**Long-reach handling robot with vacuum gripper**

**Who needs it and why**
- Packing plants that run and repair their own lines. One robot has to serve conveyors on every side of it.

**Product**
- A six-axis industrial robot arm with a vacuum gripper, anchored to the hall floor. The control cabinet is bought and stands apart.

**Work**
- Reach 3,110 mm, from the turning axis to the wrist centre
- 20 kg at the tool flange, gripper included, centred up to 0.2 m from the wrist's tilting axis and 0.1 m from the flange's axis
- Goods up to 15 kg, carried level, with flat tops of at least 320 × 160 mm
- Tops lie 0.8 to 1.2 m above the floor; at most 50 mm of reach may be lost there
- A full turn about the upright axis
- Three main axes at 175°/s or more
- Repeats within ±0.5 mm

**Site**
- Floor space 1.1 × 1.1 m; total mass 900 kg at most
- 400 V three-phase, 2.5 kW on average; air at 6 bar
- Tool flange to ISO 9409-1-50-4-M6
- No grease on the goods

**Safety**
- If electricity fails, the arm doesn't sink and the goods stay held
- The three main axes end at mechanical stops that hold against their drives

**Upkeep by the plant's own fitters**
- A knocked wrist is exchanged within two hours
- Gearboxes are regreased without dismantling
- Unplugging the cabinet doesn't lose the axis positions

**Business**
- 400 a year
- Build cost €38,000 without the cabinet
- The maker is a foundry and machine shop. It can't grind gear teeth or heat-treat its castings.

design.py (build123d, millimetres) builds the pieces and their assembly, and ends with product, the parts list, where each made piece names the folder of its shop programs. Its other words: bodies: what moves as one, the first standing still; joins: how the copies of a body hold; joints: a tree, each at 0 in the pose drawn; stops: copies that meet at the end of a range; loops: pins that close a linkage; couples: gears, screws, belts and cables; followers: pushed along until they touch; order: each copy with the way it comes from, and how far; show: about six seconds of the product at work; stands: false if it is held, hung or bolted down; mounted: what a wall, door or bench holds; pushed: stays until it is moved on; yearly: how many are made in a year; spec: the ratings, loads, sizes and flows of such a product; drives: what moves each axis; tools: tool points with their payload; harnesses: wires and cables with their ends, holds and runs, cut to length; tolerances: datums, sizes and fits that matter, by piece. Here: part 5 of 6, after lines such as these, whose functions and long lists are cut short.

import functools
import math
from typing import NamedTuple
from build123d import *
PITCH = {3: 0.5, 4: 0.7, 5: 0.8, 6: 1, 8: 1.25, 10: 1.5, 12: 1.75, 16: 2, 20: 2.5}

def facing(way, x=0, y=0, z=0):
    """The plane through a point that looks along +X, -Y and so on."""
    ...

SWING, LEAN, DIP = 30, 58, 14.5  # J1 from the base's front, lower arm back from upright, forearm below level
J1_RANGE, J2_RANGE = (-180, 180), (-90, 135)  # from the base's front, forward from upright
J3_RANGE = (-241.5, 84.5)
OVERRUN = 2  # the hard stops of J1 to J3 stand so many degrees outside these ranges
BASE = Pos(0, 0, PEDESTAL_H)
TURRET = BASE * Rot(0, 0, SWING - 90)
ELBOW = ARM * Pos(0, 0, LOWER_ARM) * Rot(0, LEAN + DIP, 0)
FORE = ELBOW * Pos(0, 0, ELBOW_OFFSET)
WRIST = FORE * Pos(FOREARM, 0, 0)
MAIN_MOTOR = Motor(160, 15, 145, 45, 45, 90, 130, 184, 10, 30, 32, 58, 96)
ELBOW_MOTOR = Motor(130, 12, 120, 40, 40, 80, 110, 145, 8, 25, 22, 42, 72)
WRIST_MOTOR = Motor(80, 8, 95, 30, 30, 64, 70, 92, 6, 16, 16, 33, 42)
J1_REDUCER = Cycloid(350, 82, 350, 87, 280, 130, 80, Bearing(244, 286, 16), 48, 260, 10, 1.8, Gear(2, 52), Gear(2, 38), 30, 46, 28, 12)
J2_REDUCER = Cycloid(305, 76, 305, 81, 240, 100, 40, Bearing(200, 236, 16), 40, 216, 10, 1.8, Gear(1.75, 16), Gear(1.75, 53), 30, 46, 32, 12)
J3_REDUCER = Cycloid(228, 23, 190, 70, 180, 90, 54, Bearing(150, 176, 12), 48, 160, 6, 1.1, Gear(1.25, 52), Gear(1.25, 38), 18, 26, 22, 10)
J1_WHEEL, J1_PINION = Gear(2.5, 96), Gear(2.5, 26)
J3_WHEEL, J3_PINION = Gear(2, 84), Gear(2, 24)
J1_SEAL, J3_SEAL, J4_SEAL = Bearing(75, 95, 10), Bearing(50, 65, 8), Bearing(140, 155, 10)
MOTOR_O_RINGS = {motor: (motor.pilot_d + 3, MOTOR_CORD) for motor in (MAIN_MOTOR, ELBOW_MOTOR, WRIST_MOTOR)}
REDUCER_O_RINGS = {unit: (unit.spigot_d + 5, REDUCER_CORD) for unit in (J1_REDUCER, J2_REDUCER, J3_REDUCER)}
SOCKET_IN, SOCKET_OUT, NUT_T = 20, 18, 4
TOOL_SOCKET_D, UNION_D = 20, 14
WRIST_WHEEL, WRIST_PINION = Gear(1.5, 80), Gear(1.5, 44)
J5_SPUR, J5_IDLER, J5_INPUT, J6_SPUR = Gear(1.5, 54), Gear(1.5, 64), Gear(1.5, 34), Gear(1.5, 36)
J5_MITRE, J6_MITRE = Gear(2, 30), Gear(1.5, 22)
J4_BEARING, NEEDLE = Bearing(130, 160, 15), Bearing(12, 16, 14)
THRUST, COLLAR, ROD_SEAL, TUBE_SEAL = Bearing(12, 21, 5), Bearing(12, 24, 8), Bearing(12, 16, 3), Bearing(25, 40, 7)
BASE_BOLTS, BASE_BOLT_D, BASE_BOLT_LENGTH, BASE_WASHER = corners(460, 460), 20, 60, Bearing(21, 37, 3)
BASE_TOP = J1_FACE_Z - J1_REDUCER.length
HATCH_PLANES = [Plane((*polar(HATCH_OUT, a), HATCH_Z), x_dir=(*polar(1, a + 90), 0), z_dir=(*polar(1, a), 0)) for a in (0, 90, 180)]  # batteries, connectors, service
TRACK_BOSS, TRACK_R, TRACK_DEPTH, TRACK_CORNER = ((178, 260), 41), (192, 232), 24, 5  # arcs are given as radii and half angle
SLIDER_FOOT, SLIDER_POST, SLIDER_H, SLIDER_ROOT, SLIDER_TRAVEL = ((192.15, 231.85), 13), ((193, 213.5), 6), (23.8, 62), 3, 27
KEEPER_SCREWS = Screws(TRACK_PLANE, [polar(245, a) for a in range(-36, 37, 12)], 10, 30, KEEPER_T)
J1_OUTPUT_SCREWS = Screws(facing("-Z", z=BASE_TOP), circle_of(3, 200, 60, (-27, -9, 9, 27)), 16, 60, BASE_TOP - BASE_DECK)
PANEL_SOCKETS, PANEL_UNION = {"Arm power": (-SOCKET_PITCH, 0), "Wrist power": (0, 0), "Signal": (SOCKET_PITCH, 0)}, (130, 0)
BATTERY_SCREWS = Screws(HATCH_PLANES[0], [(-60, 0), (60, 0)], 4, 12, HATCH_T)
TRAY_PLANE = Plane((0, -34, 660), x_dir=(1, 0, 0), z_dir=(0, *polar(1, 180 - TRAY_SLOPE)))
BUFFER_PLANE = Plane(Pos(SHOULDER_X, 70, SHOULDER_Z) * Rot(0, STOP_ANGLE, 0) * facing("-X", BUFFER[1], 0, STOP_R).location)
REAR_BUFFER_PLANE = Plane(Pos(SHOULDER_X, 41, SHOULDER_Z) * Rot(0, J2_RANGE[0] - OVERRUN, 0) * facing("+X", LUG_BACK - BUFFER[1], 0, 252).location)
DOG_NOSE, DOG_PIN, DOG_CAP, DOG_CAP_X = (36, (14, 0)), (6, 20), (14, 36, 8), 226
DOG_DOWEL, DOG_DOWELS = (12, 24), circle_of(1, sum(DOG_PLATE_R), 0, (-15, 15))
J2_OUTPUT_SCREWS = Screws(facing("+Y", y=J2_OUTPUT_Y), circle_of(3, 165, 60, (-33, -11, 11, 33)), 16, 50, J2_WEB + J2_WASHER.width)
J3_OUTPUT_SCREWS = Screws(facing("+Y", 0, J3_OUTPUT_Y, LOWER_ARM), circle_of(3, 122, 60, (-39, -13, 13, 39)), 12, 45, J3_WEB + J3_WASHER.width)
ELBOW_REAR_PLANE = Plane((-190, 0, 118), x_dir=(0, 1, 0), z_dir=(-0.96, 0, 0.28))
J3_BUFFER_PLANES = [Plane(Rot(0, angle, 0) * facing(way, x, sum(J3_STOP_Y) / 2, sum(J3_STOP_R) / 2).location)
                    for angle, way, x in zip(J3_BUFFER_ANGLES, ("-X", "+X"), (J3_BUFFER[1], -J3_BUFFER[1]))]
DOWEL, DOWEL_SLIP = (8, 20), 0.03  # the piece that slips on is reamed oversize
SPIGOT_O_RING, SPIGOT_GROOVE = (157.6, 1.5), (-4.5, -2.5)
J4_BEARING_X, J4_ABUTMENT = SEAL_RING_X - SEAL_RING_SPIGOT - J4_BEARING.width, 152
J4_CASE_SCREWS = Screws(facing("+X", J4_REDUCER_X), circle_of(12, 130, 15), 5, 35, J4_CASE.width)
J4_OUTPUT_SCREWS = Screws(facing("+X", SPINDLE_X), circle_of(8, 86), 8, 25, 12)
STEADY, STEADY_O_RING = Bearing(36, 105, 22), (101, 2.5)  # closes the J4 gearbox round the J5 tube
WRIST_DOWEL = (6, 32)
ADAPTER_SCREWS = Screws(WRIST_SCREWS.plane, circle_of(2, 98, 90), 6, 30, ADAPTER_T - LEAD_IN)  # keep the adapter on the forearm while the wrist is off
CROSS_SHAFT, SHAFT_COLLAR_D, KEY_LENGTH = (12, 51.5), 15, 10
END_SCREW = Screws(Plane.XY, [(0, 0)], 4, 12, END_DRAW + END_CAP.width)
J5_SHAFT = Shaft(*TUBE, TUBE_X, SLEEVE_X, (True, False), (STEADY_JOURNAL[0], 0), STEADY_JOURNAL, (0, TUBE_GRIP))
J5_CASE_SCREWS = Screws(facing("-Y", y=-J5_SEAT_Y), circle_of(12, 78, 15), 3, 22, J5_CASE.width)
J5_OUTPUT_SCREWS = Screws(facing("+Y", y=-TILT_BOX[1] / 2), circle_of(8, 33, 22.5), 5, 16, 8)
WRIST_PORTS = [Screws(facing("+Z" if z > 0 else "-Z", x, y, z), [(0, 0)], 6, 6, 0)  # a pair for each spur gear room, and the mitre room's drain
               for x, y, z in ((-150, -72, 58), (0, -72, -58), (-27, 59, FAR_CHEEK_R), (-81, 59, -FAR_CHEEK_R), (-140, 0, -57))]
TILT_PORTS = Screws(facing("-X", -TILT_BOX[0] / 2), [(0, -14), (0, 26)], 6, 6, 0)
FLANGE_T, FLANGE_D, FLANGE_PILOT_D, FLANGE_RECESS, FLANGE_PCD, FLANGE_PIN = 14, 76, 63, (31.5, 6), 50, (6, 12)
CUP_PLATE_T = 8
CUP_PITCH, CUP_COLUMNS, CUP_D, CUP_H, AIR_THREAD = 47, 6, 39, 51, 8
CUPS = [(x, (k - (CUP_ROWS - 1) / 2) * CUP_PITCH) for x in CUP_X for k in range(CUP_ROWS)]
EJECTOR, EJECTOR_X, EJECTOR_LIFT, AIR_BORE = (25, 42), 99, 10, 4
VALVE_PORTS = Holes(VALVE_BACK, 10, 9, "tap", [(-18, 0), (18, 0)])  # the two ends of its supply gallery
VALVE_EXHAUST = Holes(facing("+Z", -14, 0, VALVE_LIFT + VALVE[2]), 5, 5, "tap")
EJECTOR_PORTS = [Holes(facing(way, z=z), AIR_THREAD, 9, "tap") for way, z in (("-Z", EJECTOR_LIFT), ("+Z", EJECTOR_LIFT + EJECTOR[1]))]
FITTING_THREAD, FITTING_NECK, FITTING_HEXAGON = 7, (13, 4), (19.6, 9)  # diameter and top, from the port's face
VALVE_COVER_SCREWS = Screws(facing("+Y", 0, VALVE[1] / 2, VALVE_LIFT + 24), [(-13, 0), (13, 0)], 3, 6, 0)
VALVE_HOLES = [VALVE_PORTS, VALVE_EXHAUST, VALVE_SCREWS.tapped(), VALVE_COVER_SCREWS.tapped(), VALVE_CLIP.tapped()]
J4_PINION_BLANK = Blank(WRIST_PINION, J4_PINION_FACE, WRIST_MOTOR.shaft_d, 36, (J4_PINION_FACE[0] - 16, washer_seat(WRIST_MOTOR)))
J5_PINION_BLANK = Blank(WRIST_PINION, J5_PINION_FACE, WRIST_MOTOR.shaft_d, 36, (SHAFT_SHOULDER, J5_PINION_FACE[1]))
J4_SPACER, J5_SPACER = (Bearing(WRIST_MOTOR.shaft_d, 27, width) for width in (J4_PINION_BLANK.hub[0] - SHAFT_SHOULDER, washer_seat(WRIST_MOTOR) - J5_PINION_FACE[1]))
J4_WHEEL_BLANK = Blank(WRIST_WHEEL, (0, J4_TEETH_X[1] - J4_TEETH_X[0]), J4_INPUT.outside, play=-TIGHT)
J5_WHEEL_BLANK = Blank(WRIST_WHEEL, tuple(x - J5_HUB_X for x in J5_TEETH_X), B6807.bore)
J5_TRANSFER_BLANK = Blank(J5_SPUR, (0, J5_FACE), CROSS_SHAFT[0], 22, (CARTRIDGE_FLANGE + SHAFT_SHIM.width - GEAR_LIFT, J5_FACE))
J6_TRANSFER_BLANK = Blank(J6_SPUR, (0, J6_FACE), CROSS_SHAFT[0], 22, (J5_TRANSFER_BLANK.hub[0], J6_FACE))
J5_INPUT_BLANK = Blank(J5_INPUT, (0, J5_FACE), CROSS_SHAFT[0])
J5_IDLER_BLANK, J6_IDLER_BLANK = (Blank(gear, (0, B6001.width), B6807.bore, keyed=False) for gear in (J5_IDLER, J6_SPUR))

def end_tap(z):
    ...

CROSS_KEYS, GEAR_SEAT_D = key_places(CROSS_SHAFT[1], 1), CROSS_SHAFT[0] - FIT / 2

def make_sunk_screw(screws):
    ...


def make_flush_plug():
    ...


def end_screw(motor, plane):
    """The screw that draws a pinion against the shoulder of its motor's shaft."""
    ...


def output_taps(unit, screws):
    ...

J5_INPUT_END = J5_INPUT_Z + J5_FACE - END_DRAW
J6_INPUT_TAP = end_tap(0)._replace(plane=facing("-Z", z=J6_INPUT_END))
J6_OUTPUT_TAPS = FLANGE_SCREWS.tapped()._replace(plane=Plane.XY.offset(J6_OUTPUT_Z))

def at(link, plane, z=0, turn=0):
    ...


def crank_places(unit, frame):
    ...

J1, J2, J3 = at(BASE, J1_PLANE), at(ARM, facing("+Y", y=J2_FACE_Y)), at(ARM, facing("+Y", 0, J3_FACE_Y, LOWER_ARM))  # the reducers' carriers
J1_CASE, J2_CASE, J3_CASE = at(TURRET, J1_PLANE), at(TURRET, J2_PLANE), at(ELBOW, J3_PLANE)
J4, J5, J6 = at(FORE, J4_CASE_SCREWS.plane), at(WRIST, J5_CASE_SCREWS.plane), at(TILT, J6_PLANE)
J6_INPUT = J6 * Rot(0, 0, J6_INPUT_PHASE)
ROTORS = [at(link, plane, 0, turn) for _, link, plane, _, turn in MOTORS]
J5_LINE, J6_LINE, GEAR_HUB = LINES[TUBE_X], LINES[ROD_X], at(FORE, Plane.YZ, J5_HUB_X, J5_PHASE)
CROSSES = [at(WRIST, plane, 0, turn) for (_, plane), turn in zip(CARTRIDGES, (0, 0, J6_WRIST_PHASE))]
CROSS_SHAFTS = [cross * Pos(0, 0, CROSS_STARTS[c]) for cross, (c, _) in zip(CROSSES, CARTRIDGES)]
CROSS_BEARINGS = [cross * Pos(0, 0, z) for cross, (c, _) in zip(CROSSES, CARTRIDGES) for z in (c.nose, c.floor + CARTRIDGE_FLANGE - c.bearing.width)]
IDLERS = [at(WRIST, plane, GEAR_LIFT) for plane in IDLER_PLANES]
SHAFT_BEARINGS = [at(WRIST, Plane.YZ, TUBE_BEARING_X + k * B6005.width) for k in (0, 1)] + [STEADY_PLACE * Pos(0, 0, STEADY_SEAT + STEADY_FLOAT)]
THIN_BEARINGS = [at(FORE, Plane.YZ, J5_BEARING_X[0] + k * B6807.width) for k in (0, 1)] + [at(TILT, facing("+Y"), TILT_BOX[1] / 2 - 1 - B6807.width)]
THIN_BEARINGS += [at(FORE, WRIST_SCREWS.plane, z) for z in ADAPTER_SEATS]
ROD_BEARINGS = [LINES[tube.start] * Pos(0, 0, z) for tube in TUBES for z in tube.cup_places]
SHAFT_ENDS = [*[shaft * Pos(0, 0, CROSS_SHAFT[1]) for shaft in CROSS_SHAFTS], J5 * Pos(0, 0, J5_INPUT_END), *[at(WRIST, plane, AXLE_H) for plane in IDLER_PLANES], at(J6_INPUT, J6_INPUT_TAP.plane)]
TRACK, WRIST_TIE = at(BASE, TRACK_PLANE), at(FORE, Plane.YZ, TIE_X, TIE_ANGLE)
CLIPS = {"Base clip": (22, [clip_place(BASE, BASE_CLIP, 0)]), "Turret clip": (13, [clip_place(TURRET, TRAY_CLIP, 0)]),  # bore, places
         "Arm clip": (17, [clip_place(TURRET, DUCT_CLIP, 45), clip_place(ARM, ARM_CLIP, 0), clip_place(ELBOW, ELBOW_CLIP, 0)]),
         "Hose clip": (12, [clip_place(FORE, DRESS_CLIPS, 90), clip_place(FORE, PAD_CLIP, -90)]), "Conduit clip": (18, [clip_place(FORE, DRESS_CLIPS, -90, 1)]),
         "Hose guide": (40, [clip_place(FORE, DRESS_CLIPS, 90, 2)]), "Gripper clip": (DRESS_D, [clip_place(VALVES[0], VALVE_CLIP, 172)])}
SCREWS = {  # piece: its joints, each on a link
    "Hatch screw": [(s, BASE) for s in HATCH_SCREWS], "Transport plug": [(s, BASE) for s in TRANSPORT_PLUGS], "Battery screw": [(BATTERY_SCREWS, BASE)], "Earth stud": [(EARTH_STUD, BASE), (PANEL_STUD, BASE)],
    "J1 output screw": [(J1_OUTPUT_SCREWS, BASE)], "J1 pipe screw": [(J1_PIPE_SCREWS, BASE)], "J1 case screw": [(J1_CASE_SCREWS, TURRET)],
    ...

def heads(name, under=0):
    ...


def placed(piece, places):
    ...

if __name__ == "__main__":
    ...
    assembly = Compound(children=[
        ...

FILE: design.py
        *placed(make_sunk_screw(KEEPER_SCREWS), heads("Keeper screw")),  # Keeper screw
        *placed(make_sunk_screw(ADAPTER_SCREWS), heads("Adapter screw")),  # Adapter screw
        *placed(make_sunk_screw(END_SCREW), heads("End screw")),  # End screw
        *placed(make_flush_plug(), heads("Flush plug")),  # Flush plug
        *placed(make_flush_plug(), heads("Passage plug")),  # Passage plug
    ])


# ---------------------------------------------------------------- product
YELLOW, GREY, BLUE, BLACK = "#f0cf0c paint", "#66666a paint", "#22348c paint", "#151515 paint"
CAST_ALUMINIUM, ALUMINIUM, SHEET_ALUMINIUM, STEEL, TEMPERED_STEEL = "aluminium A356", "aluminium 6061-T6", "aluminium 5052-H32", "mild steel S235", "alloy steel 42CrMo4"
MADE = {
    (STEEL, "#6a7080 paint"): ["Floor plate"], (STEEL, BLUE): ["Column half", "Top plate"], ("cast iron", GREY): ["Base"],
    (STEEL, GREY): ["Battery hatch", "Connector panel", "Service hatch", "Stop keeper"], ("ductile iron", YELLOW): ["Turret"], (STEEL, YELLOW): ["Dog plate", "Stop dog"],
    (CAST_ALUMINIUM, YELLOW): ["Shoulder cover", "Cable duct", "Lower arm", "Hub cover", "Elbow housing", "Elbow cover", "Rear cover", "J4 housing", "Forearm", "Wrist housing"],
    (SHEET_ALUMINIUM, YELLOW): ["Duct lid", "Head cover", "User panel", "J5 gear cover", "J6 gear cover"], (ALUMINIUM, YELLOW): ["Tilt housing"], ("steel C45", YELLOW): ["Seal ring"],
    ("steel C45", "blackened steel"): ["J1 cable pipe", "J3 cable pipe", "J4 spindle", "J4 clamp ring", "J5 bearing carrier", "J6 bearing carrier", "Tool flange"], (TEMPERED_STEEL, "blackened steel"): ["Stop slider"],
    (TEMPERED_STEEL, "steel"): ["Cross shaft", "J5 mitre shaft", "Idler axle", "Idler hub", "J5 gear hub", "Tube sleeve", "Tube coupling", "Rod coupling"],
    ("hardened shaft steel", "steel"): ["J5 drive shaft", "J5 front shaft", "J5 wrist tube", "J6 drive shaft", "J6 wrist rod"],
    (ALUMINIUM, "aluminium"): ["Wrist adapter", "Shaft steady", "Gripper spacer", "Vacuum manifold"], (ALUMINIUM, BLACK): ["Gripper stem"],
    (ALUMINIUM, "#3c4ab0 paint"): ["Cup plate"], (STEEL, BLACK): ["Dress plate", "Filler lid", "Dog cap"], ("foam", "black rubber"): ["Manifold gasket"],
    (SHEET_ALUMINIUM, "aluminium"): ["Valve bracket"]}
MOTOR_PARTS = ("stator", "rotor", "brake", "encoder")


def point(place, *local):
    return [round(v, 3) for v in (place * Pos(*local or (0, 0, 0))).position]


def way(place, *local):
    return [round(v, 6) for v in (place * Pos(*local or (0, 0, 1))).position - place.position]


def threads(holes):
    return [{"male": False, "d": holes.d, "pitch": PITCH[holes.d], "from": point(holes.plane.location, x, y, 0), "to": point(holes.plane.location, x, y, -holes.depth)} for x, y in holes.points]


def thread(male, d, pitch, start, end):
    return [{"male": male, "d": d, "pitch": pitch, "from": [0, 0, start], "to": [0, 0, end]}]


def stud(d, length):
    return thread(True, d, PITCH[d], 0, -length)


def bought(name, grams, finish="steel", material="steel", **more):
    return {"bought": name, "grams": grams, "finish": finish, "material": material, **more}


def motor_pieces(piece, name, motor, grams):
    parts = {f"{piece} {part}": bought(name, g, finish) for part, g, finish in zip(MOTOR_PARTS, grams, (BLACK, "steel", BLACK, "#c0281e plastic"))}
    parts[f"{piece} rotor"]["threads"] = threads(end_screw(motor, Plane.XY).tapped())
    return {**parts, f"{piece} O-ring": {"bought": "ORING {}x{}".format(*MOTOR_O_RINGS[motor])}}


def cycloid_pieces(axis, name, unit, screws, inputs, grams):
    parts = {f"{axis} {part}": bought(name, g) for part, g in zip(("reducer case", "reducer carrier", "main bearing", "crankshaft", "cycloid disc", *inputs), grams)}
    parts[f"{axis} reducer case"]["finish"] = BLACK
    parts[f"{axis} reducer carrier"]["threads"] = threads(output_taps(unit, screws))
    return {**parts, f"{axis} output seal": bought(name, 150, "black rubber", "rubber FKM"), f"{axis} O-ring": {"bought": "ORING {}x{}".format(*REDUCER_O_RINGS[unit])}}


def wave_pieces(axis, name, taps, grams, **shaft):
    return {f"{axis} reducer case": bought(name, grams[0], BLACK), f"{axis} flexspline": bought(name, grams[1], threads=threads(taps)), f"{axis} wave generator": bought(name, grams[2], **shaft)}


def rings(piece, name, grams=None):
    return {f"{piece} {ring}": bought(name, round(share * grams)) if grams else {"bought": name} for ring, share in (("inner", 0.3), ("outer", 0.7))}


def stock_gear(blank, grams):
    return bought(f"hardened and ground stock spur gear, ISO grade 5, module {blank.gear.module}, {blank.gear.teeth} teeth, bore {blank.bore}" + " with keyway" * blank.keyed, grams)


J5_UNIT = "flat strain wave reducer, size 25, 80:1, 44 Nm, peak 96 Nm, with crossed roller bearing, output seal and input shaft in two ball bearings"
PIECES = {
    **{name: {"folder": name.lower().replace(" ", "_"), "material": material, "finish": finish} for (material, finish), names in MADE.items() for name in names},
    **{name: {"bought": f"ISO4762 M{joints[0][0].d}x{joints[0][0].length}", "finish": "blackened steel"} for name, joints in SCREWS.items()},
    **{name: bought(f"rubber-lined P-clip DIN 3016, {d} mm", 20, "blackened steel") for name, (d, _) in CLIPS.items()},
    **motor_pieces("Main motor", "AC servo motor 400 V, 5.5 kW at 2000 rpm, stall 30 Nm at 18 A, peak 75 Nm at 46 A, 4000 rpm at most, with absolute encoder and spring-applied brake 35 Nm 24 V", MAIN_MOTOR, (15500, 7000, 5000, 700)),
    **motor_pieces("J3 motor", "AC servo motor 400 V, 2.5 kW at 2300 rpm, stall 12 Nm at 7.5 A, peak 30 Nm at 19 A, 4000 rpm at most, with absolute encoder and spring-applied brake 12 Nm 24 V", ELBOW_MOTOR, (7500, 3400, 2400, 500)),
    **motor_pieces("Wrist motor", "AC servo motor 400 V, 1 kW at 4000 rpm, stall 3 Nm at 2.8 A, peak 6 Nm at 5.6 A, 6000 rpm at most, with absolute encoder and spring-applied brake 3 Nm 24 V", WRIST_MOTOR, (2000, 1000, 700, 250)),
    **cycloid_pieces("J1", "hollow cycloidal reducer, RV-200C class, 1960 Nm, with main bearings and centre gear", J1_REDUCER, J1_OUTPUT_SCREWS, ("centre gear", "centre bearing"), (22000, 15000, 1700, 1100, 2900, 6400, 280)),
    **cycloid_pieces("J2", "cycloidal reducer, RV-320E class, 3136 Nm, with main bearings and input gear", J2_REDUCER, J2_OUTPUT_SCREWS, ("input gear",), (16500, 13400, 1300, 1200, 2200, 500)),
    **cycloid_pieces("J3", "hollow cycloidal reducer, RV-120C class, 1176 Nm, with main bearings and centre gear", J3_REDUCER, J3_OUTPUT_SCREWS, ("centre gear", "centre bearing"), (5500, 4600, 550, 350, 1000, 3000, 110)),
    **wave_pieces("J4", "hollow strain wave reducer, size 32, 50:1", J4_OUTPUT_SCREWS.tapped(J4_CASE_SCREWS.plane), (1100, 1400, 600)),
    **wave_pieces("J5", J5_UNIT, J5_OUTPUT_SCREWS.tapped(J5_CASE_SCREWS.plane), (380, 470, 200), threads=threads(end_tap(J5_INPUT_END))), **rings("J5 input bearing", J5_UNIT, 11),
    **wave_pieces("J6", "strain wave reducer, size 20, 50:1, with crossed roller bearing", J6_OUTPUT_TAPS, (700, 500, 150), threads=threads(J6_INPUT_TAP)),
    **{f"{axis} pinion": bought(f"input gear of the {unit} class reducer, hardened and ground, module {gear.module}, {gear.teeth} teeth", grams)
       for axis, unit, gear, grams in (("J1", "RV-200C", J1_PINION, 760), ("J3", "RV-120C", J3_PINION, 320))},
    "J4 pinion": stock_gear(J4_PINION_BLANK, 420), "J5 pinion": stock_gear(J5_PINION_BLANK, 410), "J4 gear": stock_gear(J4_WHEEL_BLANK, 910), "J5 gear": stock_gear(J5_WHEEL_BLANK, 970),
    "J5 transfer gear": stock_gear(J5_TRANSFER_BLANK, 400), "J5 idler gear": stock_gear(J5_IDLER_BLANK, 390), "J5 input gear": stock_gear(J5_INPUT_BLANK, 150),
    "J6 transfer gear": stock_gear(J6_TRANSFER_BLANK, 140), "J6 idler gear": stock_gear(J6_IDLER_BLANK, 80),
    **{f"{axis} pinion spacer": bought("ground arbor spacer {} x {} x {} with keyway".format(*size), 2 * size.width) for axis, size in (("J4", J4_SPACER), ("J5", J5_SPACER))},
    **rings("J1 gear bearing", "ball bearing 6818, 90 x 115 x 13", 280), **rings("J3 gear bearing", "ball bearing 6812, 60 x 78 x 10", 110),
    **rings("Thin bearing", "sealed ball bearing 6807-2RS, 35 x 47 x 7", 30), **rings("J4 bearing", "crossed roller bearing RB13015, 130 x 160 x 15", 720),
    **rings("Shaft bearing", "BEARING 6005"), **rings("Gear bearing", "BEARING 6001"), **rings("Small bearing", "BEARING 6901"),
    **{f"{axis} lip seal": bought("rotary lip seal {} x {} x {}".format(*seal), 40, "black rubber", "rubber NBR") for axis, seal in (("J1", J1_SEAL), ("J3", J3_SEAL), ("J4", J4_SEAL), ("Tube", TUBE_SEAL))},
    **{f"{name} pinion washer": bought(f"shaft end washer {motor.shaft_d + 8} x 3", 15) for name, motor in (("J1", MAIN_MOTOR), ("J3", ELBOW_MOTOR), ("Wrist", WRIST_MOTOR))},
    "Base bolt": {"bought": f"ISO4017 M{BASE_BOLT_D}x{BASE_BOLT_LENGTH}"}, "Base washer": {"bought": f"ISO7089 M{BASE_BOLT_D}"}, "Earth nut": {"bought": "ISO4032 M6"},
    **{name: {"bought": "ISO2338 {}x{}".format(*size)} for name, size in (("Dowel", DOWEL), ("Wrist dowel", WRIST_DOWEL), ("Flange pin", FLANGE_PIN), ("Dog dowel", DOG_DOWEL))},
    "Dog pin": {"bought": "ISO2338 {}x{}".format(*DOG_PIN), "finish": YELLOW}, "End washer": bought("countersunk shaft end washer 16 x 3 for M4", 4),
    "Shaft shim": bought("shim ring 12 x 16 x 0.5", 0.3), "Tube shim": bought("shim ring DIN 988 25 x 35 x 0.5", 2),
    "Needle bearing": bought("sealed drawn cup needle bearing HK1214-2RS", 8), "Tube key": bought("parallel key DIN 6885-3 6 x 4 x 10", 2), "Shaft key": bought("parallel key DIN 6885 4 x 4 x 10", 1),
    "Input key": bought("parallel key DIN 6885 4 x 4 x 8", 1), "Thrust bearing": bought("thrust ball bearing F12-21M, 12 x 21 x 5", 6), "Rod collar": bought("slit clamp collar 12 x 24 x 8", 20),
    "Rod seal": bought("sealing ring G 12 x 16 x 3", 1, "black rubber", "rubber NBR"), "Access plug": bought("rubber blanking plug 16", 2, "black rubber", "rubber NBR"),
    "Bore snap ring": bought("snap ring for bores SB 47", 4, material="spring steel"), "Hub snap ring": bought("snap ring for shafts SW 35", 3, material="spring steel"),
    "Idler snap ring": bought("snap ring for bores SB 28", 1, material="spring steel"), "Tube snap ring": bought("snap ring for shafts SW 25", 1, material="spring steel"),
    **{name: {"bought": "ORING {}x{}".format(*size)} for name, size in (("Steady O-ring", STEADY_O_RING), ("Spigot O-ring", SPIGOT_O_RING))},
    "J2 output washer": {"bought": f"ISO7089 M{J2_OUTPUT_SCREWS.d}"}, "J3 output washer": {"bought": f"ISO7089 M{J3_OUTPUT_SCREWS.d}"},
    **{name: {"bought": f"ISO10642 M{joint.d}x{joint.length}", "finish": "blackened steel"} for name, joint in (("Keeper screw", KEEPER_SCREWS), ("Adapter screw", ADAPTER_SCREWS), ("End screw", END_SCREW))},
    **{name: {"bought": f"ISO4026 M{TILT_PORTS.d}x{TILT_PORTS.length}"} for name in ("Flush plug", "Passage plug")},
    "J5 mitre pinion": bought("hardened and ground stock mitre gear, module 2, 30 teeth, bore 25", 150), "J5 mitre gear": bought("hardened and ground stock mitre gear, module 2, 30 teeth, bore 12", 200),
    "J6 mitre pinion": bought("hardened and ground stock mitre gear, module 1.5, 22 teeth, slip-fit bore 12", 45),
    "J6 mitre gear": bought("hardened and ground stock mitre gear, module 1.5, 22 teeth, bore 12", 45), "J6 shaft coupling": bought("keyed coupling, clamp bore 16 and sliding bore 12", 170),
    "Earth lock washer": bought("toothed lock washer DIN 6797 A 6.4", 0.3), "Sealing cap": bought("end cover seal 47 x 7", 20, "black rubber", "rubber NBR"),
    "J1 stop pad": bought("urethane stop pad 38 x 22 x 16", 16, "#5c5c48 rubber", "rubber"),
    "J1 crush block": bought("pre-crushed aluminium honeycomb energy absorber, 40 MPa, 38 x 22 x 70", 30, "aluminium", "aluminium"),
    "J2 stop buffer": bought("urethane stop buffer 48 x 20 with M10 stud", 120, "#5c5c48 rubber", "rubber", threads=thread(True, 10, 1.5, 0, -15)),
    "J3 stop buffer": bought("urethane stop buffer 30 x 10 with M8 stud", 20, "black rubber", "rubber", threads=thread(True, 8, 1.25, 0, -8)),
    "Battery box": bought("battery box with four alkaline D cells and a 0.5 A fuse, 6 V, for the encoders' turn counts", 650, "black plastic", "ABS", threads=threads(BATTERY_SCREWS.tapped(BATTERY_SCREWS.plane))),
    "Arm power socket": bought("heavy-duty bulkhead housing 10 B with two levers and three modules of 4 x 40 A 830 V", 260, material="aluminium"),
    "Wrist power socket": bought("heavy-duty bulkhead housing 10 B with two levers and three modules of 8 x 16 A 400/690 V", 250, material="aluminium"),
    "Signal socket": bought("heavy-duty bulkhead housing 10 B with two levers and an insert of 42 x 10 A 250 V", 180, material="aluminium"),
    "Tool socket": bought("bulkhead connector M17, 8 poles, 24 V", 50, "#77777a plastic", "zinc", threads=thread(True, TOOL_SOCKET_D, 1.5, 0, -SOCKET_IN)),
    "Air union": bought("push-in bulkhead union, 12 to 8 mm", 50, "nickel", "brass", threads=thread(True, UNION_D, 1, 0, -SOCKET_IN)),
    "Wrist tie": bought("double-loop cable tie 9 x 500", 8, "white plastic", "PA66"), "Plug washer": bought("polyamide sealing washer 14.5 x 30 x 3", 2, "black plastic", "PA6"),
    "Blanking plug": bought("blanking plug M14 x 1", 10, "#2a62c8 plastic", "PA6", threads=thread(True, UNION_D, 1, 0, -SOCKET_IN)),
    **{name: bought(f"lock nut M{d} x {pitch}", d // 2, material="brass", threads=thread(False, d, pitch, 0, NUT_T)) for name, d, pitch in (("Tool socket nut", TOOL_SOCKET_D, 1.5), ("Union nut", UNION_D, 1))},
    "Suction cup": bought("bellows suction cup 39 mm with M8 stem", 12, "#8d8884 plastic", "silicone"),
    "Cup stem": bought("bellows suction cup 39 mm with M8 stem", 8, "black plastic", "aluminium", threads=thread(True, AIR_THREAD, PITCH[AIR_THREAD], 0, CUP_PLATE_T)),
    "Ejector": bought("vacuum ejector, 6 bar, -85 kPa, with non-return valve and filter", 60, "#4450c0 plastic", "aluminium", threads=[t for port in EJECTOR_PORTS for t in threads(port)]),
    "Ejector nipple": bought("hexagon double nipple M8", 18, "nickel", "brass",
                             threads=stud(AIR_THREAD, FITTING_THREAD) + thread(True, AIR_THREAD, PITCH[AIR_THREAD], EJECTOR_LIFT, EJECTOR_LIFT + FITTING_THREAD)),
    **{f"{name} silencer": bought(f"sintered stainless silencer M{port.d}", grams, "nickel", "stainless steel 316", threads=stud(port.d, port.depth - 1))
       for name, port, grams in (("Ejector", EJECTOR_PORTS[1], 14), ("Valve", VALVE_EXHAUST, 4))},
    **{name: bought(kind, grams, "nickel", "brass", threads=stud(VALVE_PORTS.d, FITTING_THREAD)) for name, kind, grams in (
        ("Inlet fitting", "straight push-in fitting M10 for hose 12", 30), ("Link fitting", "swivel push-in elbow M10 for hose 6", 35), ("Port plug", "hexagon blanking plug M10", 18))},
    "Valve cover screw": {"bought": f"ISO4762 M{VALVE_COVER_SCREWS.d}x{VALVE_COVER_SCREWS.length}"},
    "Solenoid valve": bought("normally open 3/2 solenoid valve 24 V 2 W, with automatic blow-off and vacuum switch", 220, "#2a2a2a plastic", "aluminium",
                             threads=[t for holes in VALVE_HOLES for t in threads(holes)])}


def copies(piece, *numbers):
    return [f"{piece}-{n}" for n in numbers]


def ones(*pieces):
    return [f"{piece}-1" for piece in pieces]


def screws(piece, joint=None):
    """The copies of a screw, or only those of one of its joints."""
    owners = [k for k, (s, _) in enumerate(SCREWS[piece]) for _ in s.points]
    return [f"{piece}-{n}" for n, k in enumerate(owners, 1) if joint in (None, k)]


def all_screws(*pieces):
    return [copy for piece in pieces for copy in screws(piece)]


def washers(axis):
    return [copy.replace("screw", "washer") for copy in screws(f"{axis} output screw")]


def shaft_end(*numbers):
    return [f"End {part}-{n}" for n in numbers for part in ("washer", "screw")]


def on_cross_shaft(n):
    return [*copies("Shaft key", 2 * n + 3, 2 * n + 4), *copies("Shaft shim", 2 * n - 1, 2 * n), *shaft_end(n)]


def motor_case(piece, *numbers):
    return [f"{piece} {part}-{n}" for n in numbers for part in ("stator", "brake", "encoder", "O-ring")]


def ring_side(axis):
    return ones(f"{axis} reducer case", f"{axis} output seal", f"{axis} O-ring") + copies(f"{axis} main bearing", 1, 2)

CYCLOIDS = [("J1", J1_REDUCER, J1, "base"), ("J2", J2_REDUCER, J2, "lower arm"), ("J3", J3_REDUCER, J3, "lower arm")]
IDLER_GEARS = {"J5 idler": "J5 idler gear-1", "J6 idler 1": "J6 idler gear-1", "J6 idler 2": "J6 idler gear-2"}
TUBE_COPIES, CROSS_COPIES = ones("J5 drive shaft", "J5 front shaft", "J5 wrist tube"), ["J5 mitre shaft-1", *copies("Cross shaft", 1, 2)]
CUP_NUMBERS = range(1, len(CUPS) + 1)
BODIES = {
    "base": ones("Floor plate", "Base"),
    "J1 stop": ["Stop slider-1"],
    "turret": [*all_screws("Outlet plug", "Buffer screw", "Dog plate screw", "Dog end screw"), *copies("J2 stop buffer", 1, 2), *copies("Dog dowel", 1, 2), *ones("Dog pin", "Dog cap"),
               *ones("Turret", "Shoulder cover", "Dog plate", "Stop dog", "Cable duct", "Duct lid", "J1 lip seal", "J1 gear bearing outer", "Turret clip", "Arm clip"),
               *ring_side("J1"), *ring_side("J2"), *motor_case("Main motor", 1, 2), *copies("Clip screw", 2, 3),
               *all_screws("J1 case screw", "J2 case screw", "Dog screw", "J1 grease plug", "J2 grease plug", "Shoulder cover screw", "Duct screw", "Duct lid screw", "Main motor screw")],
    "lower arm": [*ones("Lower arm", "Hub cover", "Head cover", "J3 cable pipe", "J2 reducer carrier", "J3 reducer carrier", "J3 centre bearing", "Access plug"), "Arm clip-2", *washers("J2"), *washers("J3"),
                  *screws("Clip screw", 3), *all_screws("J2 output screw", "J3 output screw", "J3 pipe screw", "Arm cover screw")],
    "elbow": [*ones("Elbow housing", "Elbow cover", "Rear cover", "User panel", "Tool socket", "Tool socket nut", "J3 lip seal", "J3 gear bearing outer", "J4 housing", "J4 reducer case",
                    "J4 bearing outer", "Seal ring", "Spigot O-ring", "J4 lip seal", "Blanking plug", "Plug washer"), "Air union-2", *copies("Union nut", 2, 3), "Arm clip-3", *screws("Clip screw", 4), *ring_side("J3"), *motor_case("J3 motor", 1),
              *motor_case("Wrist motor", 1, 2, 3), *copies("Thin bearing outer", 1, 2), *copies("Dowel", 1, 2), "Bore snap ring-1", *copies("J3 stop buffer", 1, 2), *copies("Flush plug", 1, 2),
              *all_screws("J3 case screw", "J3 grease plug", "J3 motor screw", "Wrist motor screw", "Elbow cover screw", "User panel screw", "J4 housing screw", "J4 grease plug", "J4 case screw", "Seal ring screw")],
    "forearm": [*ones("Forearm", "J4 spindle", "J4 clamp ring", "J4 flexspline", "J4 bearing inner", "Dress plate", "Wrist adapter", "Wrist housing", "Sealing cap", "J5 bearing carrier", "J5 gear cover",
                      "J6 gear cover", "J5 reducer case"), *copies("Dowel", 3, 4), *copies("Wrist dowel", 1, 2), *copies("Shaft bearing outer", 1, 2, 3), *copies("J6 bearing carrier", 1, 2),
                *ones("Shaft steady", "Steady O-ring", "Filler lid"), *copies("Tube lip seal", 1, 2), "Bore snap ring-2", *screws("Filler screw"), *screws("Flush plug")[-len(WRIST_PORTS):],
                *copies("Gear bearing outer", 1, 2), *copies("Gear bearing inner", 3, 4, 5), *copies("Small bearing outer", 1, 2, 3, 4), *copies("Idler axle", 1, 2, 3),
                *shaft_end(5, 6, 7), "Thin bearing inner-3", *copies("Thin bearing outer", 4, 5), "J5 input bearing outer-2", *screws("Adapter screw"), *ones("Hose clip", "Conduit clip", "Hose guide", "Wrist tie"), "Hose clip-2",
                *all_screws("J4 clamp screw", "Dress clip screw", "J4 output screw", "Forearm screw", "Wrist screw", "Dress plate screw", "Carrier screw", "J5 case screw", "Gear cover screw")],
    "hand": [*ones("Tilt housing", "J5 flexspline", "J6 reducer case"), "Thin bearing outer-3", "J5 input bearing outer-1", *screws("Flush plug", 2), *all_screws("J5 output screw", "J6 case screw")],
    "gripper": [*ones("Tool flange", "J6 flexspline", "Flange pin", "Gripper stem", "Gripper spacer", "Vacuum manifold", "Manifold gasket", "Cup plate"), *copies("Cup stem", *CUP_NUMBERS),
                *copies("Suction cup", *CUP_NUMBERS), *ones("Gripper clip", "Inlet fitting", "Port plug"),
                *[copy for piece in ("Ejector", "Ejector nipple", "Ejector silencer", "Solenoid valve", "Valve bracket", "Valve silencer", "Link fitting") for copy in copies(piece, 1, 2)],
                *all_screws("Flange screw", "Stem screw", "Gripper clip screw", "Gripper screw", "Cup plate screw", "Valve screw", "Valve cover screw", "Bracket screw", "Passage plug")],
    **{f"{axis} crank {n}": [f"{axis} crankshaft-{n}"] for axis, *_ in CYCLOIDS for n in (1, 2, 3)},
    **{f"{axis} disc {n}": [f"{axis} cycloid disc-{n}"] for axis, *_ in CYCLOIDS for n in (1, 2)},
    **{f"{axis} centre gear": ones(f"{axis} centre gear", f"{axis} gear bearing inner") for axis in ("J1", "J3")},
    "J1 rotor": ones("Main motor rotor", "J1 pinion", "J1 pinion washer", "J1 pinion screw"), "J2 rotor": ["Main motor rotor-2", "J2 input gear-1", "J2 input screw-1"],
    "J3 rotor": ones("J3 motor rotor", "J3 pinion", "J3 pinion washer", "J3 pinion screw"), "J4 rotor": ones("Wrist motor rotor", "J4 pinion spacer", "J4 pinion", "Wrist pinion washer", "Wrist pinion screw"),
    "J5 rotor": ["Wrist motor rotor-2", "J5 pinion-1", "J5 pinion spacer-1", "Wrist pinion washer-2", "Wrist pinion screw-2"], "J4 input": ones("J4 wave generator", "J4 gear"),
    "J5 gear": [*ones("J5 gear hub", "J5 gear"), "Tube key-5", *copies("Hub snap ring", 1, 2), *copies("Thin bearing inner", 1, 2)],
    "J5 shaft": [*TUBE_COPIES, *ones("Tube sleeve", "Tube coupling", "J5 mitre pinion", "Tube shim", "Rod seal"), *copies("Tube key", 1, 2, 3, 4), *copies("Tube snap ring", 1, 2, 3, 4),
                 *copies("Shaft bearing inner", 1, 2, 3), *copies("Thin bearing inner", 4, 5), "Hub snap ring-3", *copies("Needle bearing", *range(1, 7))],
    "J5 cross shaft": [*ones("J5 mitre shaft", "J5 mitre gear", "J5 transfer gear"), *on_cross_shaft(1), *copies("Gear bearing inner", 1, 2)],
    **{body: [f"Idler hub-{n}", gear, f"Gear bearing outer-{n + 2}", f"Idler snap ring-{n}", f"Hub snap ring-{n + 3}"] for n, (body, gear) in enumerate(IDLER_GEARS.items(), 1)},
    "J5 input": [*ones("J5 wave generator", "J5 input gear"), *copies("J5 input bearing inner", 1, 2), "Shaft shim-7", "Input key-1", *shaft_end(4)],
    "J6 shaft": [*ones("J6 drive shaft", "J6 wrist rod", "Rod coupling", "J6 shaft coupling", "J6 mitre pinion"), "Wrist motor rotor-3", *copies("Rod collar", 1, 2),
                 *copies("Thrust bearing", 1, 2, 3, 4), *copies("Shaft key", 1, 2, 3, 4), "Shaft shim-8"],
    "J6 cross shaft": ["Cross shaft-1", "J6 mitre gear-1", "J6 transfer gear-1", *on_cross_shaft(2), *copies("Small bearing inner", 1, 2)],
    "J6 wrist shaft": ["Cross shaft-2", "J6 transfer gear-2", *on_cross_shaft(3), *copies("Small bearing inner", 3, 4)],
    "J6 wrist mitre": ["J6 mitre gear-2"], "J6 input": ["J6 wave generator-1", "J6 mitre gear-3", "Shaft shim-9", "Shaft key-11", *shaft_end(8)]}


def joined(how, host, *guests):
    return [[guest, host, how] for guest in guests]


JOINS = [
    *joined("weld", "Column half-1", "Column half-2", "Floor plate-1", "Top plate-1"), *joined("weld", "Column half-2", "Floor plate-1", "Top plate-1"),  # MAG seams
    *joined("weld", "Dog plate-1", "Stop dog-1"), *joined("press", "Turret-1", *copies("Dog dowel", 1, 2)), *joined("press", "Stop dog-1", "Dog pin-1"),
    *[join for axis, housing in (("J1", "Turret-1"), ("J3", "Elbow housing-1")) for join in (
        *joined("press", housing, f"{axis} lip seal-1"), *joined("press", *BODIES[f"{axis} centre gear"]))],
    *joined("press", "Elbow housing-1", *copies("Thin bearing outer", 1, 2), *copies("Dowel", 1, 2)),
    *joined("press", "J5 gear hub-1", "J5 gear-1", *copies("Thin bearing inner", 1, 2)), *joined("press", "J4 wave generator-1", "J4 gear-1"), *joined("press", "Seal ring-1", "J4 lip seal-1"),
    *joined("press", "J4 spindle-1", "J4 bearing inner-1", *copies("Dowel", 3, 4)), *joined("press", "Wrist adapter-1", *copies("Thin bearing outer", 4, 5), *copies("Wrist dowel", 1, 2)),
    *joined("clamp", "J6 shaft coupling-1", "Wrist motor rotor-3"), *joined("clamp", "J6 drive shaft-1", "Rod collar-1"), *joined("clamp", "J6 wrist rod-1", "Rod collar-2"),
    *joined("press", "Shaft steady-1", "Tube lip seal-2"), *[join for n, tube in enumerate(TUBE_COPIES, 1) for join in joined("press", tube, *copies("Needle bearing", 2 * n - 1, 2 * n))],
    *joined("glue", "J5 drive shaft-1", "Shaft bearing inner-3"), *joined("glue", "J5 wrist tube-1", *copies("Shaft bearing inner", 1, 2)), *joined("press", "J5 wrist tube-1", "Rod seal-1"),  # the bearings stay on their tubes for life
    *joined("snap", "J5 drive shaft-1", *copies("Tube snap ring", 1, 2)), *joined("snap", "J5 wrist tube-1", *copies("Tube snap ring", 3, 4)), *joined("press", "Tube sleeve-1", *TUBE_COPIES[:2]),
    *joined("press", "Tube coupling-1", "J5 front shaft-1", *copies("Thin bearing inner", 4, 5)), *joined("snap", "Tube coupling-1", "Hub snap ring-3"),
    *joined("snap", "Elbow housing-1", "Bore snap ring-1"), *joined("snap", "Wrist housing-1", "Bore snap ring-2"), *joined("snap", "J5 gear hub-1", *copies("Hub snap ring", 1, 2)),
    *joined("glue", "Base-1", *copies("J1 stop pad", 1, 2), *copies("J1 crush block", 1, 2)), *joined("press", "Hub cover-1", "Access plug-1"), *joined("tie", "Wrist housing-1", "Wrist tie-1"),
    *joined("glue", "J5 wrist tube-1", "J5 mitre pinion-1"), *joined("glue", "J6 wrist rod-1", "J6 mitre pinion-1"), *joined("glue", "J6 drive shaft-1", "Rod coupling-1"),  # keyed, with retaining compound
    *joined("press", "Wrist housing-1", "Sealing cap-1", "Tube lip seal-1", *copies("Shaft bearing outer", 1, 2), *copies("Idler axle", 1, 2, 3)),
    *joined("press", "J5 bearing carrier-1", *copies("Gear bearing outer", 1, 2)), *joined("press", "J6 bearing carrier-1", *copies("Small bearing outer", 1, 2)),
    *joined("press", "J6 bearing carrier-2", *copies("Small bearing outer", 3, 4), "Thin bearing inner-3"), *joined("press", "Tilt housing-1", "Thin bearing outer-3"),
    *joined("press", "J5 mitre shaft-1", "J5 mitre gear-1", *copies("Gear bearing inner", 1, 2)), *joined("press", "Cross shaft-1", "J6 mitre gear-1", *copies("Small bearing inner", 1, 2)),
    *joined("press", "Cross shaft-2", *copies("Small bearing inner", 3, 4)),
    *[join for hub, gear, ring, *snap_rings in map(BODIES.get, IDLER_GEARS) for join in joined("press", hub, gear, ring) + joined("snap", hub, *snap_rings)],
    *[[f"Gear bearing inner-{n + 2}", f"Idler axle-{n}", "press"] for n in (1, 2, 3)], *joined("press", "Tool flange-1", "Flange pin-1")]


def hinge(name, on, place, moves=None, travel=None):
    limits = {"range": list(travel), "after": {f"J{n}": 0 for n in range(1, 7) if f"J{n}" != name}} if travel else {}
    return {"name": name, "type": "hinge", "on": on, "moves": moves or name, "at": point(place), "axis": way(place), **limits}


TRAVELS = {axis: [end - pose for end in ends] for axis, ends, pose in (("J1", J1_RANGE, SWING), ("J2", J2_RANGE, -LEAN), ("J3", J3_RANGE, LEAN + DIP))}
# Each axis is zeroed in a fixture between the base's pin holes and the flange's pin; its witness marks are labels, stuck on then
JOINTS = [
    hinge("J1", "base", BASE * Pos(0, 0, BASE_TOP + 40), "turret", TRAVELS["J1"]),
    hinge("J2", "turret", J2 * Pos(0, 0, 35), "lower arm", TRAVELS["J2"]),
    # The controller also keeps the forearm off turret and pedestal, by limits of J3 that depend on J2
    hinge("J3", "lower arm", J3 * Pos(0, 0, 35), "elbow", TRAVELS["J3"]),
    hinge("J4", "elbow", at(FORE, Plane.YZ, J4_BEARING_X + J4_BEARING.width / 2), "forearm", (-200, 200)),
    hinge("J5", "forearm", at(WRIST, facing("-Y")), "hand", (-50 - DIP, 230 - DIP)),  # of the bare flange; with this gripper on, the controller's limits are -20 and 191, at any turn of J6
    hinge("J6", "hand", J6 * Pos(0, 0, 35), "gripper", (-450, 450)),  # likewise; the gripper's lines reach so far, but in work the controller keeps to 180 each way to spare them
    {**hinge("J1 stop", "base", TRACK * Pos(0, 0, -TRACK_DEPTH / 2)), "range": [-SLIDER_TRAVEL, SLIDER_TRAVEL]},
    *[hinge(f"{axis} crank {n}", body, place) for axis, unit, frame, body in CYCLOIDS for n, place in enumerate(crank_places(unit, frame), 1)],
    *[hinge(f"{axis} disc {n}", f"{axis} crank 1", frame * Pos(unit.cranks[0][0] + side * unit.throw, 0, z)) for axis, unit, frame, _ in CYCLOIDS for n, side, z in zip((1, 2), (1, -1), unit.disc_z)],
    hinge("J1 centre gear", "turret", J1), hinge("J3 centre gear", "elbow", J3),
    *[hinge(f"J{n} rotor", "turret" if n < 3 else "elbow", place) for n, place in enumerate(ROTORS[:5], 1)],
    hinge("J5 gear", "elbow", THIN_BEARINGS[1]), hinge("J6 wrist mitre", "hand", CROSSES[2] * Pos(0, 0, J6_MITRE.radius)),
    hinge("J4 input", "elbow", J4), hinge("J5 shaft", "forearm", SHAFT_BEARINGS[0]), hinge("J6 shaft", "forearm", ROD_BEARINGS[-1]), hinge("J5 input", "forearm", J5), hinge("J6 input", "hand", J6),
    *[hinge(name, "forearm", place) for name, place in zip(("J5 cross shaft", "J6 cross shaft", "J6 wrist shaft", "J5 idler", "J6 idler 1", "J6 idler 2"), CROSS_BEARINGS[::2] + IDLERS)]]
STOPS = [  # at the drives' peak torques they take 25 kN (J1), 32 kN (J2) and 18 kN (J3)
    *[{"joint": "J1 stop", "at": side * SLIDER_TRAVEL, "between": ["Stop slider-1", f"J1 stop pad-{n}"]} for n, side in ((1, 1), (2, -1))],
    *[{"joint": axis, "at": end + side * OVERRUN, "between": ["Lower arm-1", f"{axis} stop buffer-{n}"]}
      for axis, buffers in (("J2", (2, 1)), ("J3", (1, 2))) for end, side, n in zip(TRAVELS[axis], (-1, 1), buffers)]]


def geared(follows, drive, ratio, *between, **more):
    return {"follows": follows, "drive": drive, "ratio": ratio, "between": list(between), **more}


WAVE_RATIO, J5_WAVE_RATIO, WRIST_STAGE = 50, 80, WRIST_WHEEL.teeth / WRIST_PINION.teeth
COUPLES = [
    *[geared(f"{axis} crank {n}", axis, sense * unit.pins, f"{axis} crankshaft-{n}", f"{axis} reducer {output}-1", unit=True)
      for (axis, unit, *_), sense, output in zip(CYCLOIDS, (-1, -1, 1), ("case", "carrier", "case")) for n in (1, 2, 3)],
    *[geared(f"{axis} disc {n}", f"{axis} crank 1", -1, f"{axis} cycloid disc-{n}", f"{axis} crankshaft-1", unit=True) for axis, *_ in CYCLOIDS for n in (1, 2)],
    geared("J1 centre gear", "J1 crank 1", -J1_REDUCER.ratio / J1_REDUCER.pins, "J1 centre gear-1", "J1 crankshaft-1", unit=True),
    geared("J1 rotor", "J1 centre gear", -J1_WHEEL.teeth / J1_PINION.teeth, "J1 pinion-1", "J1 centre gear-1"),
    geared("J2 rotor", "J2 crank 1", -J2_REDUCER.ratio / J2_REDUCER.pins, "J2 input gear-1", "J2 crankshaft-1", unit=True),
    geared("J3 centre gear", "J3 crank 1", -J3_REDUCER.ratio / J3_REDUCER.pins, "J3 centre gear-1", "J3 crankshaft-1", unit=True),
    geared("J3 rotor", "J3 centre gear", -J3_WHEEL.teeth / J3_PINION.teeth, "J3 pinion-1", "J3 centre gear-1"),
    geared("J4 input", "J4", -WAVE_RATIO, "J4 wave generator-1", "J4 flexspline-1", unit=True),
    geared("J4 rotor", "J4 input", -WRIST_STAGE, "J4 pinion-1", "J4 gear-1"),
    geared("J5 input", "J5", -J5_WAVE_RATIO, "J5 wave generator-1", "J5 flexspline-1", unit=True),
    geared("J5 idler", "J5 input", -J5_INPUT.teeth / J5_IDLER.teeth, "J5 idler gear-1", "J5 input gear-1"),
    geared("J5 cross shaft", "J5 idler", -J5_IDLER.teeth / J5_SPUR.teeth, "J5 transfer gear-1", "J5 idler gear-1"),
    geared("J5 shaft", "J5 cross shaft", 1, "J5 mitre pinion-1", "J5 mitre gear-1"),
    geared("J5 rotor", "J5 gear", -WRIST_STAGE, "J5 pinion-1", "J5 gear-1"),
    geared("J6 input", "J6", -WAVE_RATIO, "J6 wave generator-1", "J6 flexspline-1", unit=True),
    geared("J6 wrist mitre", "J6 input", -1, "J6 mitre gear-2", "J6 mitre gear-3"),
    geared("J6 idler 2", "J6 wrist shaft", -1, "J6 idler gear-2", "J6 transfer gear-2"),
    geared("J6 idler 1", "J6 idler 2", -1, "J6 idler gear-1", "J6 idler gear-2"),
    geared("J6 cross shaft", "J6 idler 1", -1, "J6 transfer gear-1", "J6 idler gear-1"),
    geared("J6 shaft", "J6 cross shaft", 1, "J6 mitre pinion-1", "J6 mitre gear-1")]
LOOPS = [  # two keys carry the drive past a joint: the J5 motor also turns with J4, and the J6 motor with J4 and J5
    {"between": pair, "at": point(place, d / 2, 0, z), "axis": way(place)}
    for pair, place, d, z in ((["J5 gear", "J5 shaft"], J5_LINE, J5_SHAFT.d, J5_SHAFT.keys[0]), (["J6 wrist mitre", "J6 wrist shaft"], CROSS_SHAFTS[2], CROSS_SHAFT[0], CROSS_KEYS[0]))]


# ---------------------------------------------------------------- order of assembly
def put(names, place=None, *moves):
    """A step of the order; the moves lead from the seat outward, along the place's z if they are plain numbers."""
    step = {"put": [names] if isinstance(names, str) else list(names)}
    moves = [Vector(0, 0, move) if isinstance(move, (int, float)) else Vector(move) for move in moves]
    if len(moves) == 1:
        return {**step, "from": way(place, *moves[0].normalized()), "travel": round(moves[0].length)}
    return {**step, "path": [way(place, *move) for move in moves]} if moves else step


def group(name, *steps):
    return {"group": name, "steps": list(steps)}


def fasten(piece, joint=0, travel=0):
    seam, link = SCREWS[piece][joint]
    return put(screws(piece, joint), at(link, seam.plane), travel or seam.length + 2)


def fasten_sideways(piece, travel=0, aside=250):
    """Screws that are laid into a waist or pocket from the side, and then driven home."""
    seam, link = SCREWS[piece][0]
    return [put(copy, at(link, seam.plane), travel or seam.length + 2, Vector(place).normalized() * aside) for copy, place in zip(screws(piece), seam.points)]


def bearing(piece, n):
    return [f"{piece} inner-{n}", f"{piece} outer-{n}"]


def reducer(axis):
    return [*ones(f"{axis} reducer case", f"{axis} reducer carrier", f"{axis} output seal"), *copies(f"{axis} main bearing", 1, 2), *copies(f"{axis} crankshaft", 1, 2, 3), *copies(f"{axis} cycloid disc", 1, 2)]


def wave_unit(axis):
    return ones(f"{axis} reducer case", f"{axis} flexspline", f"{axis} wave generator")


def motor_group(axis, piece, n, *on_shaft):
    rotor = ROTORS[axis - 1]
    return group(f"J{axis} motor", put([f"{piece} {part}-{n}" for part in MOTOR_PARTS]), *[put(copy, rotor, 90) for copy in (f"{piece} O-ring-{n}", *on_shaft)])


def centre_gear(axis, frame):
    """The reducer's centre gear comes loose; it stands on the anvil while its bearing is pressed on."""
    return group(f"{axis} centre", put(f"{axis} centre gear-1"), put(bearing(f"{axis} gear bearing", 1), frame, -40))


def hollow_joint(axis, frame):
    return [put(f"{axis} lip seal-1", frame, 80), put(f"@{axis} centre", frame, 80), put(f"{axis} O-ring-1", frame, 60),
            put(reducer(axis) + ones(f"{axis} centre bearing"), frame, 100), fasten(f"{axis} case screw")]


def cartridge(n, carrier, bearings, mitre, *on_nose):
    """All is pressed home at the bench, with the shaft's far end on the anvil."""
    frame = CROSSES[n - 1]
    return group(f"cartridge {n}", put(carrier), put(bearings[0], frame, -30), put(CROSS_COPIES[n - 1], frame, 70), put(bearings[1], frame, 40),
                 put(f"Shaft shim-{2 * n - 1}", frame, -30), put(f"Shaft shim-{2 * n}", frame, 30),
                 put(copies("Shaft key", 2 * n + 3, 2 * n + 4), frame, (50, 0, 0)), *[put(ring, frame, -40) for ring in on_nose], put(mitre, frame, -40))


def drawn_home(n, piece):
    return [*[put(copy, SHAFT_ENDS[n - 1], 30) for copy in (piece, f"End washer-{n}")], fasten("End screw", n - 1)]


def idler(n, gear):
    return group(f"idler {n}", put(f"Idler hub-{n}"), *[put(copy, IDLERS[n - 1], 30) for copy in (bearing("Gear bearing", n + 2), f"Idler snap ring-{n}", gear, f"Hub snap ring-{n + 3}")])


def tube(n, *steps):
    return group(f"tube {n}", put(TUBE_COPIES[n - 1]), put(f"Needle bearing-{2 * n - 1}", J4, -60), put(f"Needle bearing-{2 * n}", J4, 60), *steps)


REAR_PANEL, SIDE_HATCH = at(BASE, HATCH_PLANES[1]), at(BASE, HATCH_PLANES[0])
ROBOT_ORDER = [  # on an assembly stand, where the base is open from below
    motor_group(1, "Main motor", 1, *BODIES["J1 rotor"][1:]), motor_group(2, "Main motor", 2, *BODIES["J2 rotor"][1:]), motor_group(3, "J3 motor", 1, *BODIES["J3 rotor"][1:]),
    motor_group(4, "Wrist motor", 1, *BODIES["J4 rotor"][1:]), motor_group(5, "Wrist motor", 2, *BODIES["J5 rotor"][1:]), motor_group(6, "Wrist motor", 3, "J6 shaft coupling-1"),
    centre_gear("J1", J1), centre_gear("J3", J3), put("Turret-1"), *hollow_joint("J1", J1), fasten("Outlet plug"), put(copies("Dog dowel", 1, 2), J1, 100),
    group("dog", put("Stop dog-1"), put("Dog pin-1", TURRET, 60), put("Dog plate-1", TURRET, 30), put("Dog cap-1", TURRET, 30), fasten("Dog plate screw")),
    put("@dog", J1, 100), fasten("Dog screw"), fasten("Dog end screw"),
    group("foot", put("Base-1"), put(copies("J1 crush block", 1, 2), BASE, 60), put(copies("J1 stop pad", 1, 2), BASE, 60), put("Stop slider-1", BASE, 60), put("Stop keeper-1", BASE, 60), fasten("Keeper screw"),
          fasten("Transport plug", 0), fasten("Transport plug", 1), fasten("Top plug"), fasten("Pad screw")),
    put("@foot", J1, 100), fasten("J1 output screw"), put("J1 cable pipe-1", J1, 330), fasten("J1 pipe screw"), put("Base clip-1", J1, 120),
    put(copies("Earth lock washer", 1, 2), BASE, 150), fasten("Earth stud", 0, 150),
    group("connectors", put("Connector panel-1"), put([f"{name} socket-1" for name in PANEL_SOCKETS] + ["Air union-1", "Tool socket-2"], REAR_PANEL, 40), fasten("Socket screw", 0, 40),
          put(["Union nut-1", "Tool socket nut-2"], REAR_PANEL, -40), put("Earth lock washer-3", REAR_PANEL, 30), fasten("Earth stud", 1), put("Earth nut-1", REAR_PANEL, -30)),
    group("batteries", put("Battery hatch-1"), put("Battery box-1", SIDE_HATCH, -30), fasten("Battery screw")),
    put("@J1 motor", TURRET, 115, (0, -350, 0)), fasten("Main motor screw", 0), put("Turret clip-1", TURRET, 30, (0, -200, 0)),
    put("J2 O-ring-1", J2, 60), put(reducer("J2"), J2, 120), fasten("J2 case screw"), put("J2 stop buffer-1", at(TURRET, BUFFER_PLANE), 40), fasten("Buffer screw"),
    put("J2 stop buffer-2", at(TURRET, REAR_BUFFER_PLANE), 120),
    put("Lower arm-1", J2, 150), put(washers("J2"), J2, 150), fasten("J2 output screw"), put("@J2 motor", J2, -320), fasten("Main motor screw", 1), put("Arm clip-2", J2, 100),
    group("user sockets", put("User panel-1"), put("Plug washer-1", J4, 40), put(ones("Tool socket", "Blanking plug"), J4, 40), put(["Tool socket nut-1", "Union nut-3"], J4, -40)),
    group("elbow", put("Elbow housing-1"), *hollow_joint("J3", J3), put("Arm clip-3", ELBOW, 30, (0, -200, 0)),
          *[put(f"J3 stop buffer-{n}", at(ELBOW, plane), 30) for n, plane in enumerate(J3_BUFFER_PLANES, 1)],
          put("Air union-2", ELBOW, 40), put("Union nut-2", ELBOW, -30, (0, -330, 0))),
    put("@elbow", J3, -100), put(washers("J3"), J3, 150), fasten("J3 output screw"), put("J3 cable pipe-1", J3, 280), fasten("J3 pipe screw"),
    put(bearing("Thin bearing", 1), J4, 50), put(bearing("Thin bearing", 2), J4, 50), put("Bore snap ring-1", J4, 50),
    group("J5 wheel", put("J5 gear hub-1"), put("Tube key-5", GEAR_HUB, (-20, 0, 0)), put("J5 gear-1", J4, 30), put("Hub snap ring-2", J4, 30)), put("@J5 wheel", J4, 50), put("Hub snap ring-1", J4, -350),
    put("@J4 motor", J4, -50, (-260, 0, 0)), put(screws("Wrist motor screw", 0), J4, -180, (-260, 0, 0)),
    put(copies("Dowel", 1, 2), J4, 30),
    group("J4 gearbox", put("J4 housing-1"), put(wave_unit("J4"), J4, 120), fasten("J4 case screw"), put("J4 gear-1", J4, -40)), put("@J4 gearbox", J4, 60), fasten("J4 housing screw"),
    group("spindle", put("J4 spindle-1"), put(bearing("J4 bearing", 1), J4, -50), put("J4 clamp ring-1", J4, -50), fasten("J4 clamp screw"), put(copies("Dowel", 3, 4), J4, 30)),
    put("@spindle", J4, 60), fasten("J4 output screw"),
    group("seal", put("Seal ring-1"), put("J4 lip seal-1", J4, 30), put("Spigot O-ring-1", J4, -30)), put("@seal", J4, 50), fasten("Seal ring screw"),
    tube(1, put("Tube snap ring-2", J4, -180), put(bearing("Shaft bearing", 3), J4, -180), put("Tube snap ring-1", J4, -180)),
    tube(2, put("Tube sleeve-1", J4, -50), put("Tube key-2", J5_LINE, (20, 0, 0))),
    tube(3, put("Rod seal-1", J4, 30), *[put(copy, J4, 60) for copy in ("Tube snap ring-3", bearing("Shaft bearing", 1), bearing("Shaft bearing", 2), "Tube snap ring-4", "Tube shim-1")],
         put("Tube key-4", J5_LINE, (30, 0, 0))),
    group("rod", put("J6 drive shaft-1"), put("Thrust bearing-2", J4, 40), put("Shaft key-2", J6_LINE, (20, 0, 0)), put("Rod coupling-1", J4, 30)),
    group("wrist rod", put("J6 wrist rod-1"), put("Thrust bearing-4", J4, 40), put("Shaft shim-8", J4, 30), put("Shaft key-4", J6_LINE, (20, 0, 0)), put("J6 mitre pinion-1", J4, 30)),
    cartridge(1, "J5 bearing carrier-1", [bearing("Gear bearing", n) for n in (1, 2)], "J5 mitre gear-1"),
    cartridge(2, "J6 bearing carrier-1", [bearing("Small bearing", n) for n in (1, 2)], "J6 mitre gear-1"),
    cartridge(3, "J6 bearing carrier-2", [bearing("Small bearing", n) for n in (3, 4)], "J6 mitre gear-2", bearing("Thin bearing", 3)),
    group("J6 gearhead", put(wave_unit("J6")), put("Shaft shim-9", J6, -30), put("Shaft key-11", J6_INPUT, (30, 0, 0)), *drawn_home(8, "J6 mitre gear-3")),
    group("J5 gearhead", put(wave_unit("J5") + bearing("J5 input bearing", 1) + bearing("J5 input bearing", 2)), put("Shaft shim-7", J5, 30), put("Input key-1", J5, (30, 0, 0))),
    group("shafts", put("Wrist adapter-1"), put(copies("Wrist dowel", 1, 2), J4, 40), put(bearing("Thin bearing", 4), J4, -30), put(bearing("Thin bearing", 5), J4, 30),
          put("Tube coupling-1", J4, 120), put("Hub snap ring-3", J4, -30), put("@tube 2", J4, -50), put("@tube 1", J4, -50), put("@rod", J4, 1200),
          put("Thrust bearing-1", J4, -50), put("Rod collar-1", J4, -50)),
    group("steady", put("Shaft steady-1"), put("Tube lip seal-2", J4, -30), put("Steady O-ring-1", J4, 30)), *[idler(n, gear) for n, gear in enumerate(IDLER_GEARS.values(), 1)],
    # Each mitre pair is tried dry, and its shims are changed until it has 0.05 to 0.1 of backlash
    group("wrist", put("Wrist housing-1"), put("Tube lip seal-1", J4, 320), put("@tube 3", J4, 700), put("Bore snap ring-2", J4, 320),
          put("J5 mitre pinion-1", WRIST, (29, 0, 0), (0, -130, 0)), put("@wrist rod", J4, 750), put("Thrust bearing-3", J4, -50), put("Rod collar-2", J4, -50),
          put("Tube key-3", J5_LINE, (10, 0, 0), -60), put("Shaft key-3", J6_LINE, (20, 0, 0)), put("Sealing cap-1", J4, 200),
          put("@cartridge 1", J5, 80), fasten("Carrier screw", 0), put("@cartridge 2", J5, -80), fasten("Carrier screw", 1),
          put("Tilt housing-1", J4, 150), put("@J5 gearhead", J5, 70), fasten("J5 case screw"), fasten("J5 output screw", 0, 130),
          put("@cartridge 3", J5, -80), fasten("Carrier screw", 2),
          *[step for n, gear in enumerate(("J5 transfer gear-1", *copies("J6 transfer gear", 1, 2), "J5 input gear-1"), 1) for step in drawn_home(n, gear)],
          *[step for n, place in enumerate(IDLERS, 1) for step in (put(f"Idler axle-{n}", place, 40), *drawn_home(n + 4, f"@idler {n}"))],
          put("J5 gear cover-1", J5, 30), fasten("Gear cover screw", 0), put("J6 gear cover-1", J5, -30), fasten("Gear cover screw", 1),
          put("@J6 gearhead", J6, 60), fasten("J6 case screw"), put("Tool flange-1", J6, 30), fasten("Flange screw"), put("Flange pin-1", J6, 20)),
    group("forearm", put("Forearm-1"), put("@shafts", J4, 1150), fasten("Adapter screw"), put("@steady", J4, -220), put("Tube key-1", J5_LINE, (20, 0, 0)), put("Shaft key-1", J6_LINE, (20, 0, 0))),
    # The tube's key finds the J5 gear while that still turns freely, in sight through the motors' seats; the J6 motor is then turned on to the rod's key
    put("@forearm", J4, 220), *fasten_sideways("Forearm screw", aside=110),
    put("@J5 motor", J4, -350), fasten("Wrist motor screw", 1, 330), put("@J6 motor", J4, -320), fasten("Wrist motor screw", 2, 330),
    # The wrist goes on, and comes off for exchange, as one unit: its keys are lined up with the couplings by eye
    put("@wrist", J4, 70), *fasten_sideways("Wrist screw"),
    put("@J3 motor", J3_CASE, -70, (8, -10, 0), -210), fasten("J3 motor screw"),
    put("Hub cover-1", J2, 120), fasten("Arm cover screw", 0), put("Cable duct-1", J2, 300), *fasten_sideways("Duct screw", 160), put("Arm clip-1", J2, 60),
    # The harness is drawn in here; its clips are screwed shut with each axis at mid-range, which halves the twist; then the panels close
    *[fasten("Clip screw", joint, travel) for joint, travel in enumerate((0, 0, 0, 100))], put(screws("Clip screw", 4), ELBOW, 30, (0, -200, 0)), put("Access plug-1", J2, 30),
    put("@connectors", REAR_PANEL, 60), fasten("Hatch screw", 1), put("@batteries", SIDE_HATCH, 60), fasten("Hatch screw", 0), put("@user sockets", J4, 50), fasten("User panel screw"),
    put("Duct lid-1", J2, 40), fasten("Duct lid screw"), put("Head cover-1", J2, 30), fasten("Arm cover screw", 1),
    put("Elbow cover-1", J3, -120), fasten("Elbow cover screw", 0), put("Rear cover-1", at(ELBOW, ELBOW_REAR_PLANE), 80), fasten("Elbow cover screw", 1),
    put("Shoulder cover-1", at(TURRET, TRAY_PLANE), 300), fasten("Shoulder cover screw"), put("Service hatch-1", SIDE_HATCH, -30), fasten("Hatch screw", 2),
    fasten("J1 grease plug"), fasten("J2 grease plug"), fasten("Outlet plug", 1), fasten("J3 grease plug"), fasten("J4 grease plug"),
    *[fasten("Flush plug", joint) for joint in range(len(SCREWS["Flush plug"]))], put("Filler lid-1", WRIST, 30), fasten("Filler screw"),
    put("Dress plate-1", FORE, 30), fasten("Dress plate screw"), put(ones("Hose clip", "Conduit clip", "Hose guide") + ["Hose clip-2"], FORE, 30), fasten("Dress clip screw", 0), fasten("Dress clip screw", 1)]
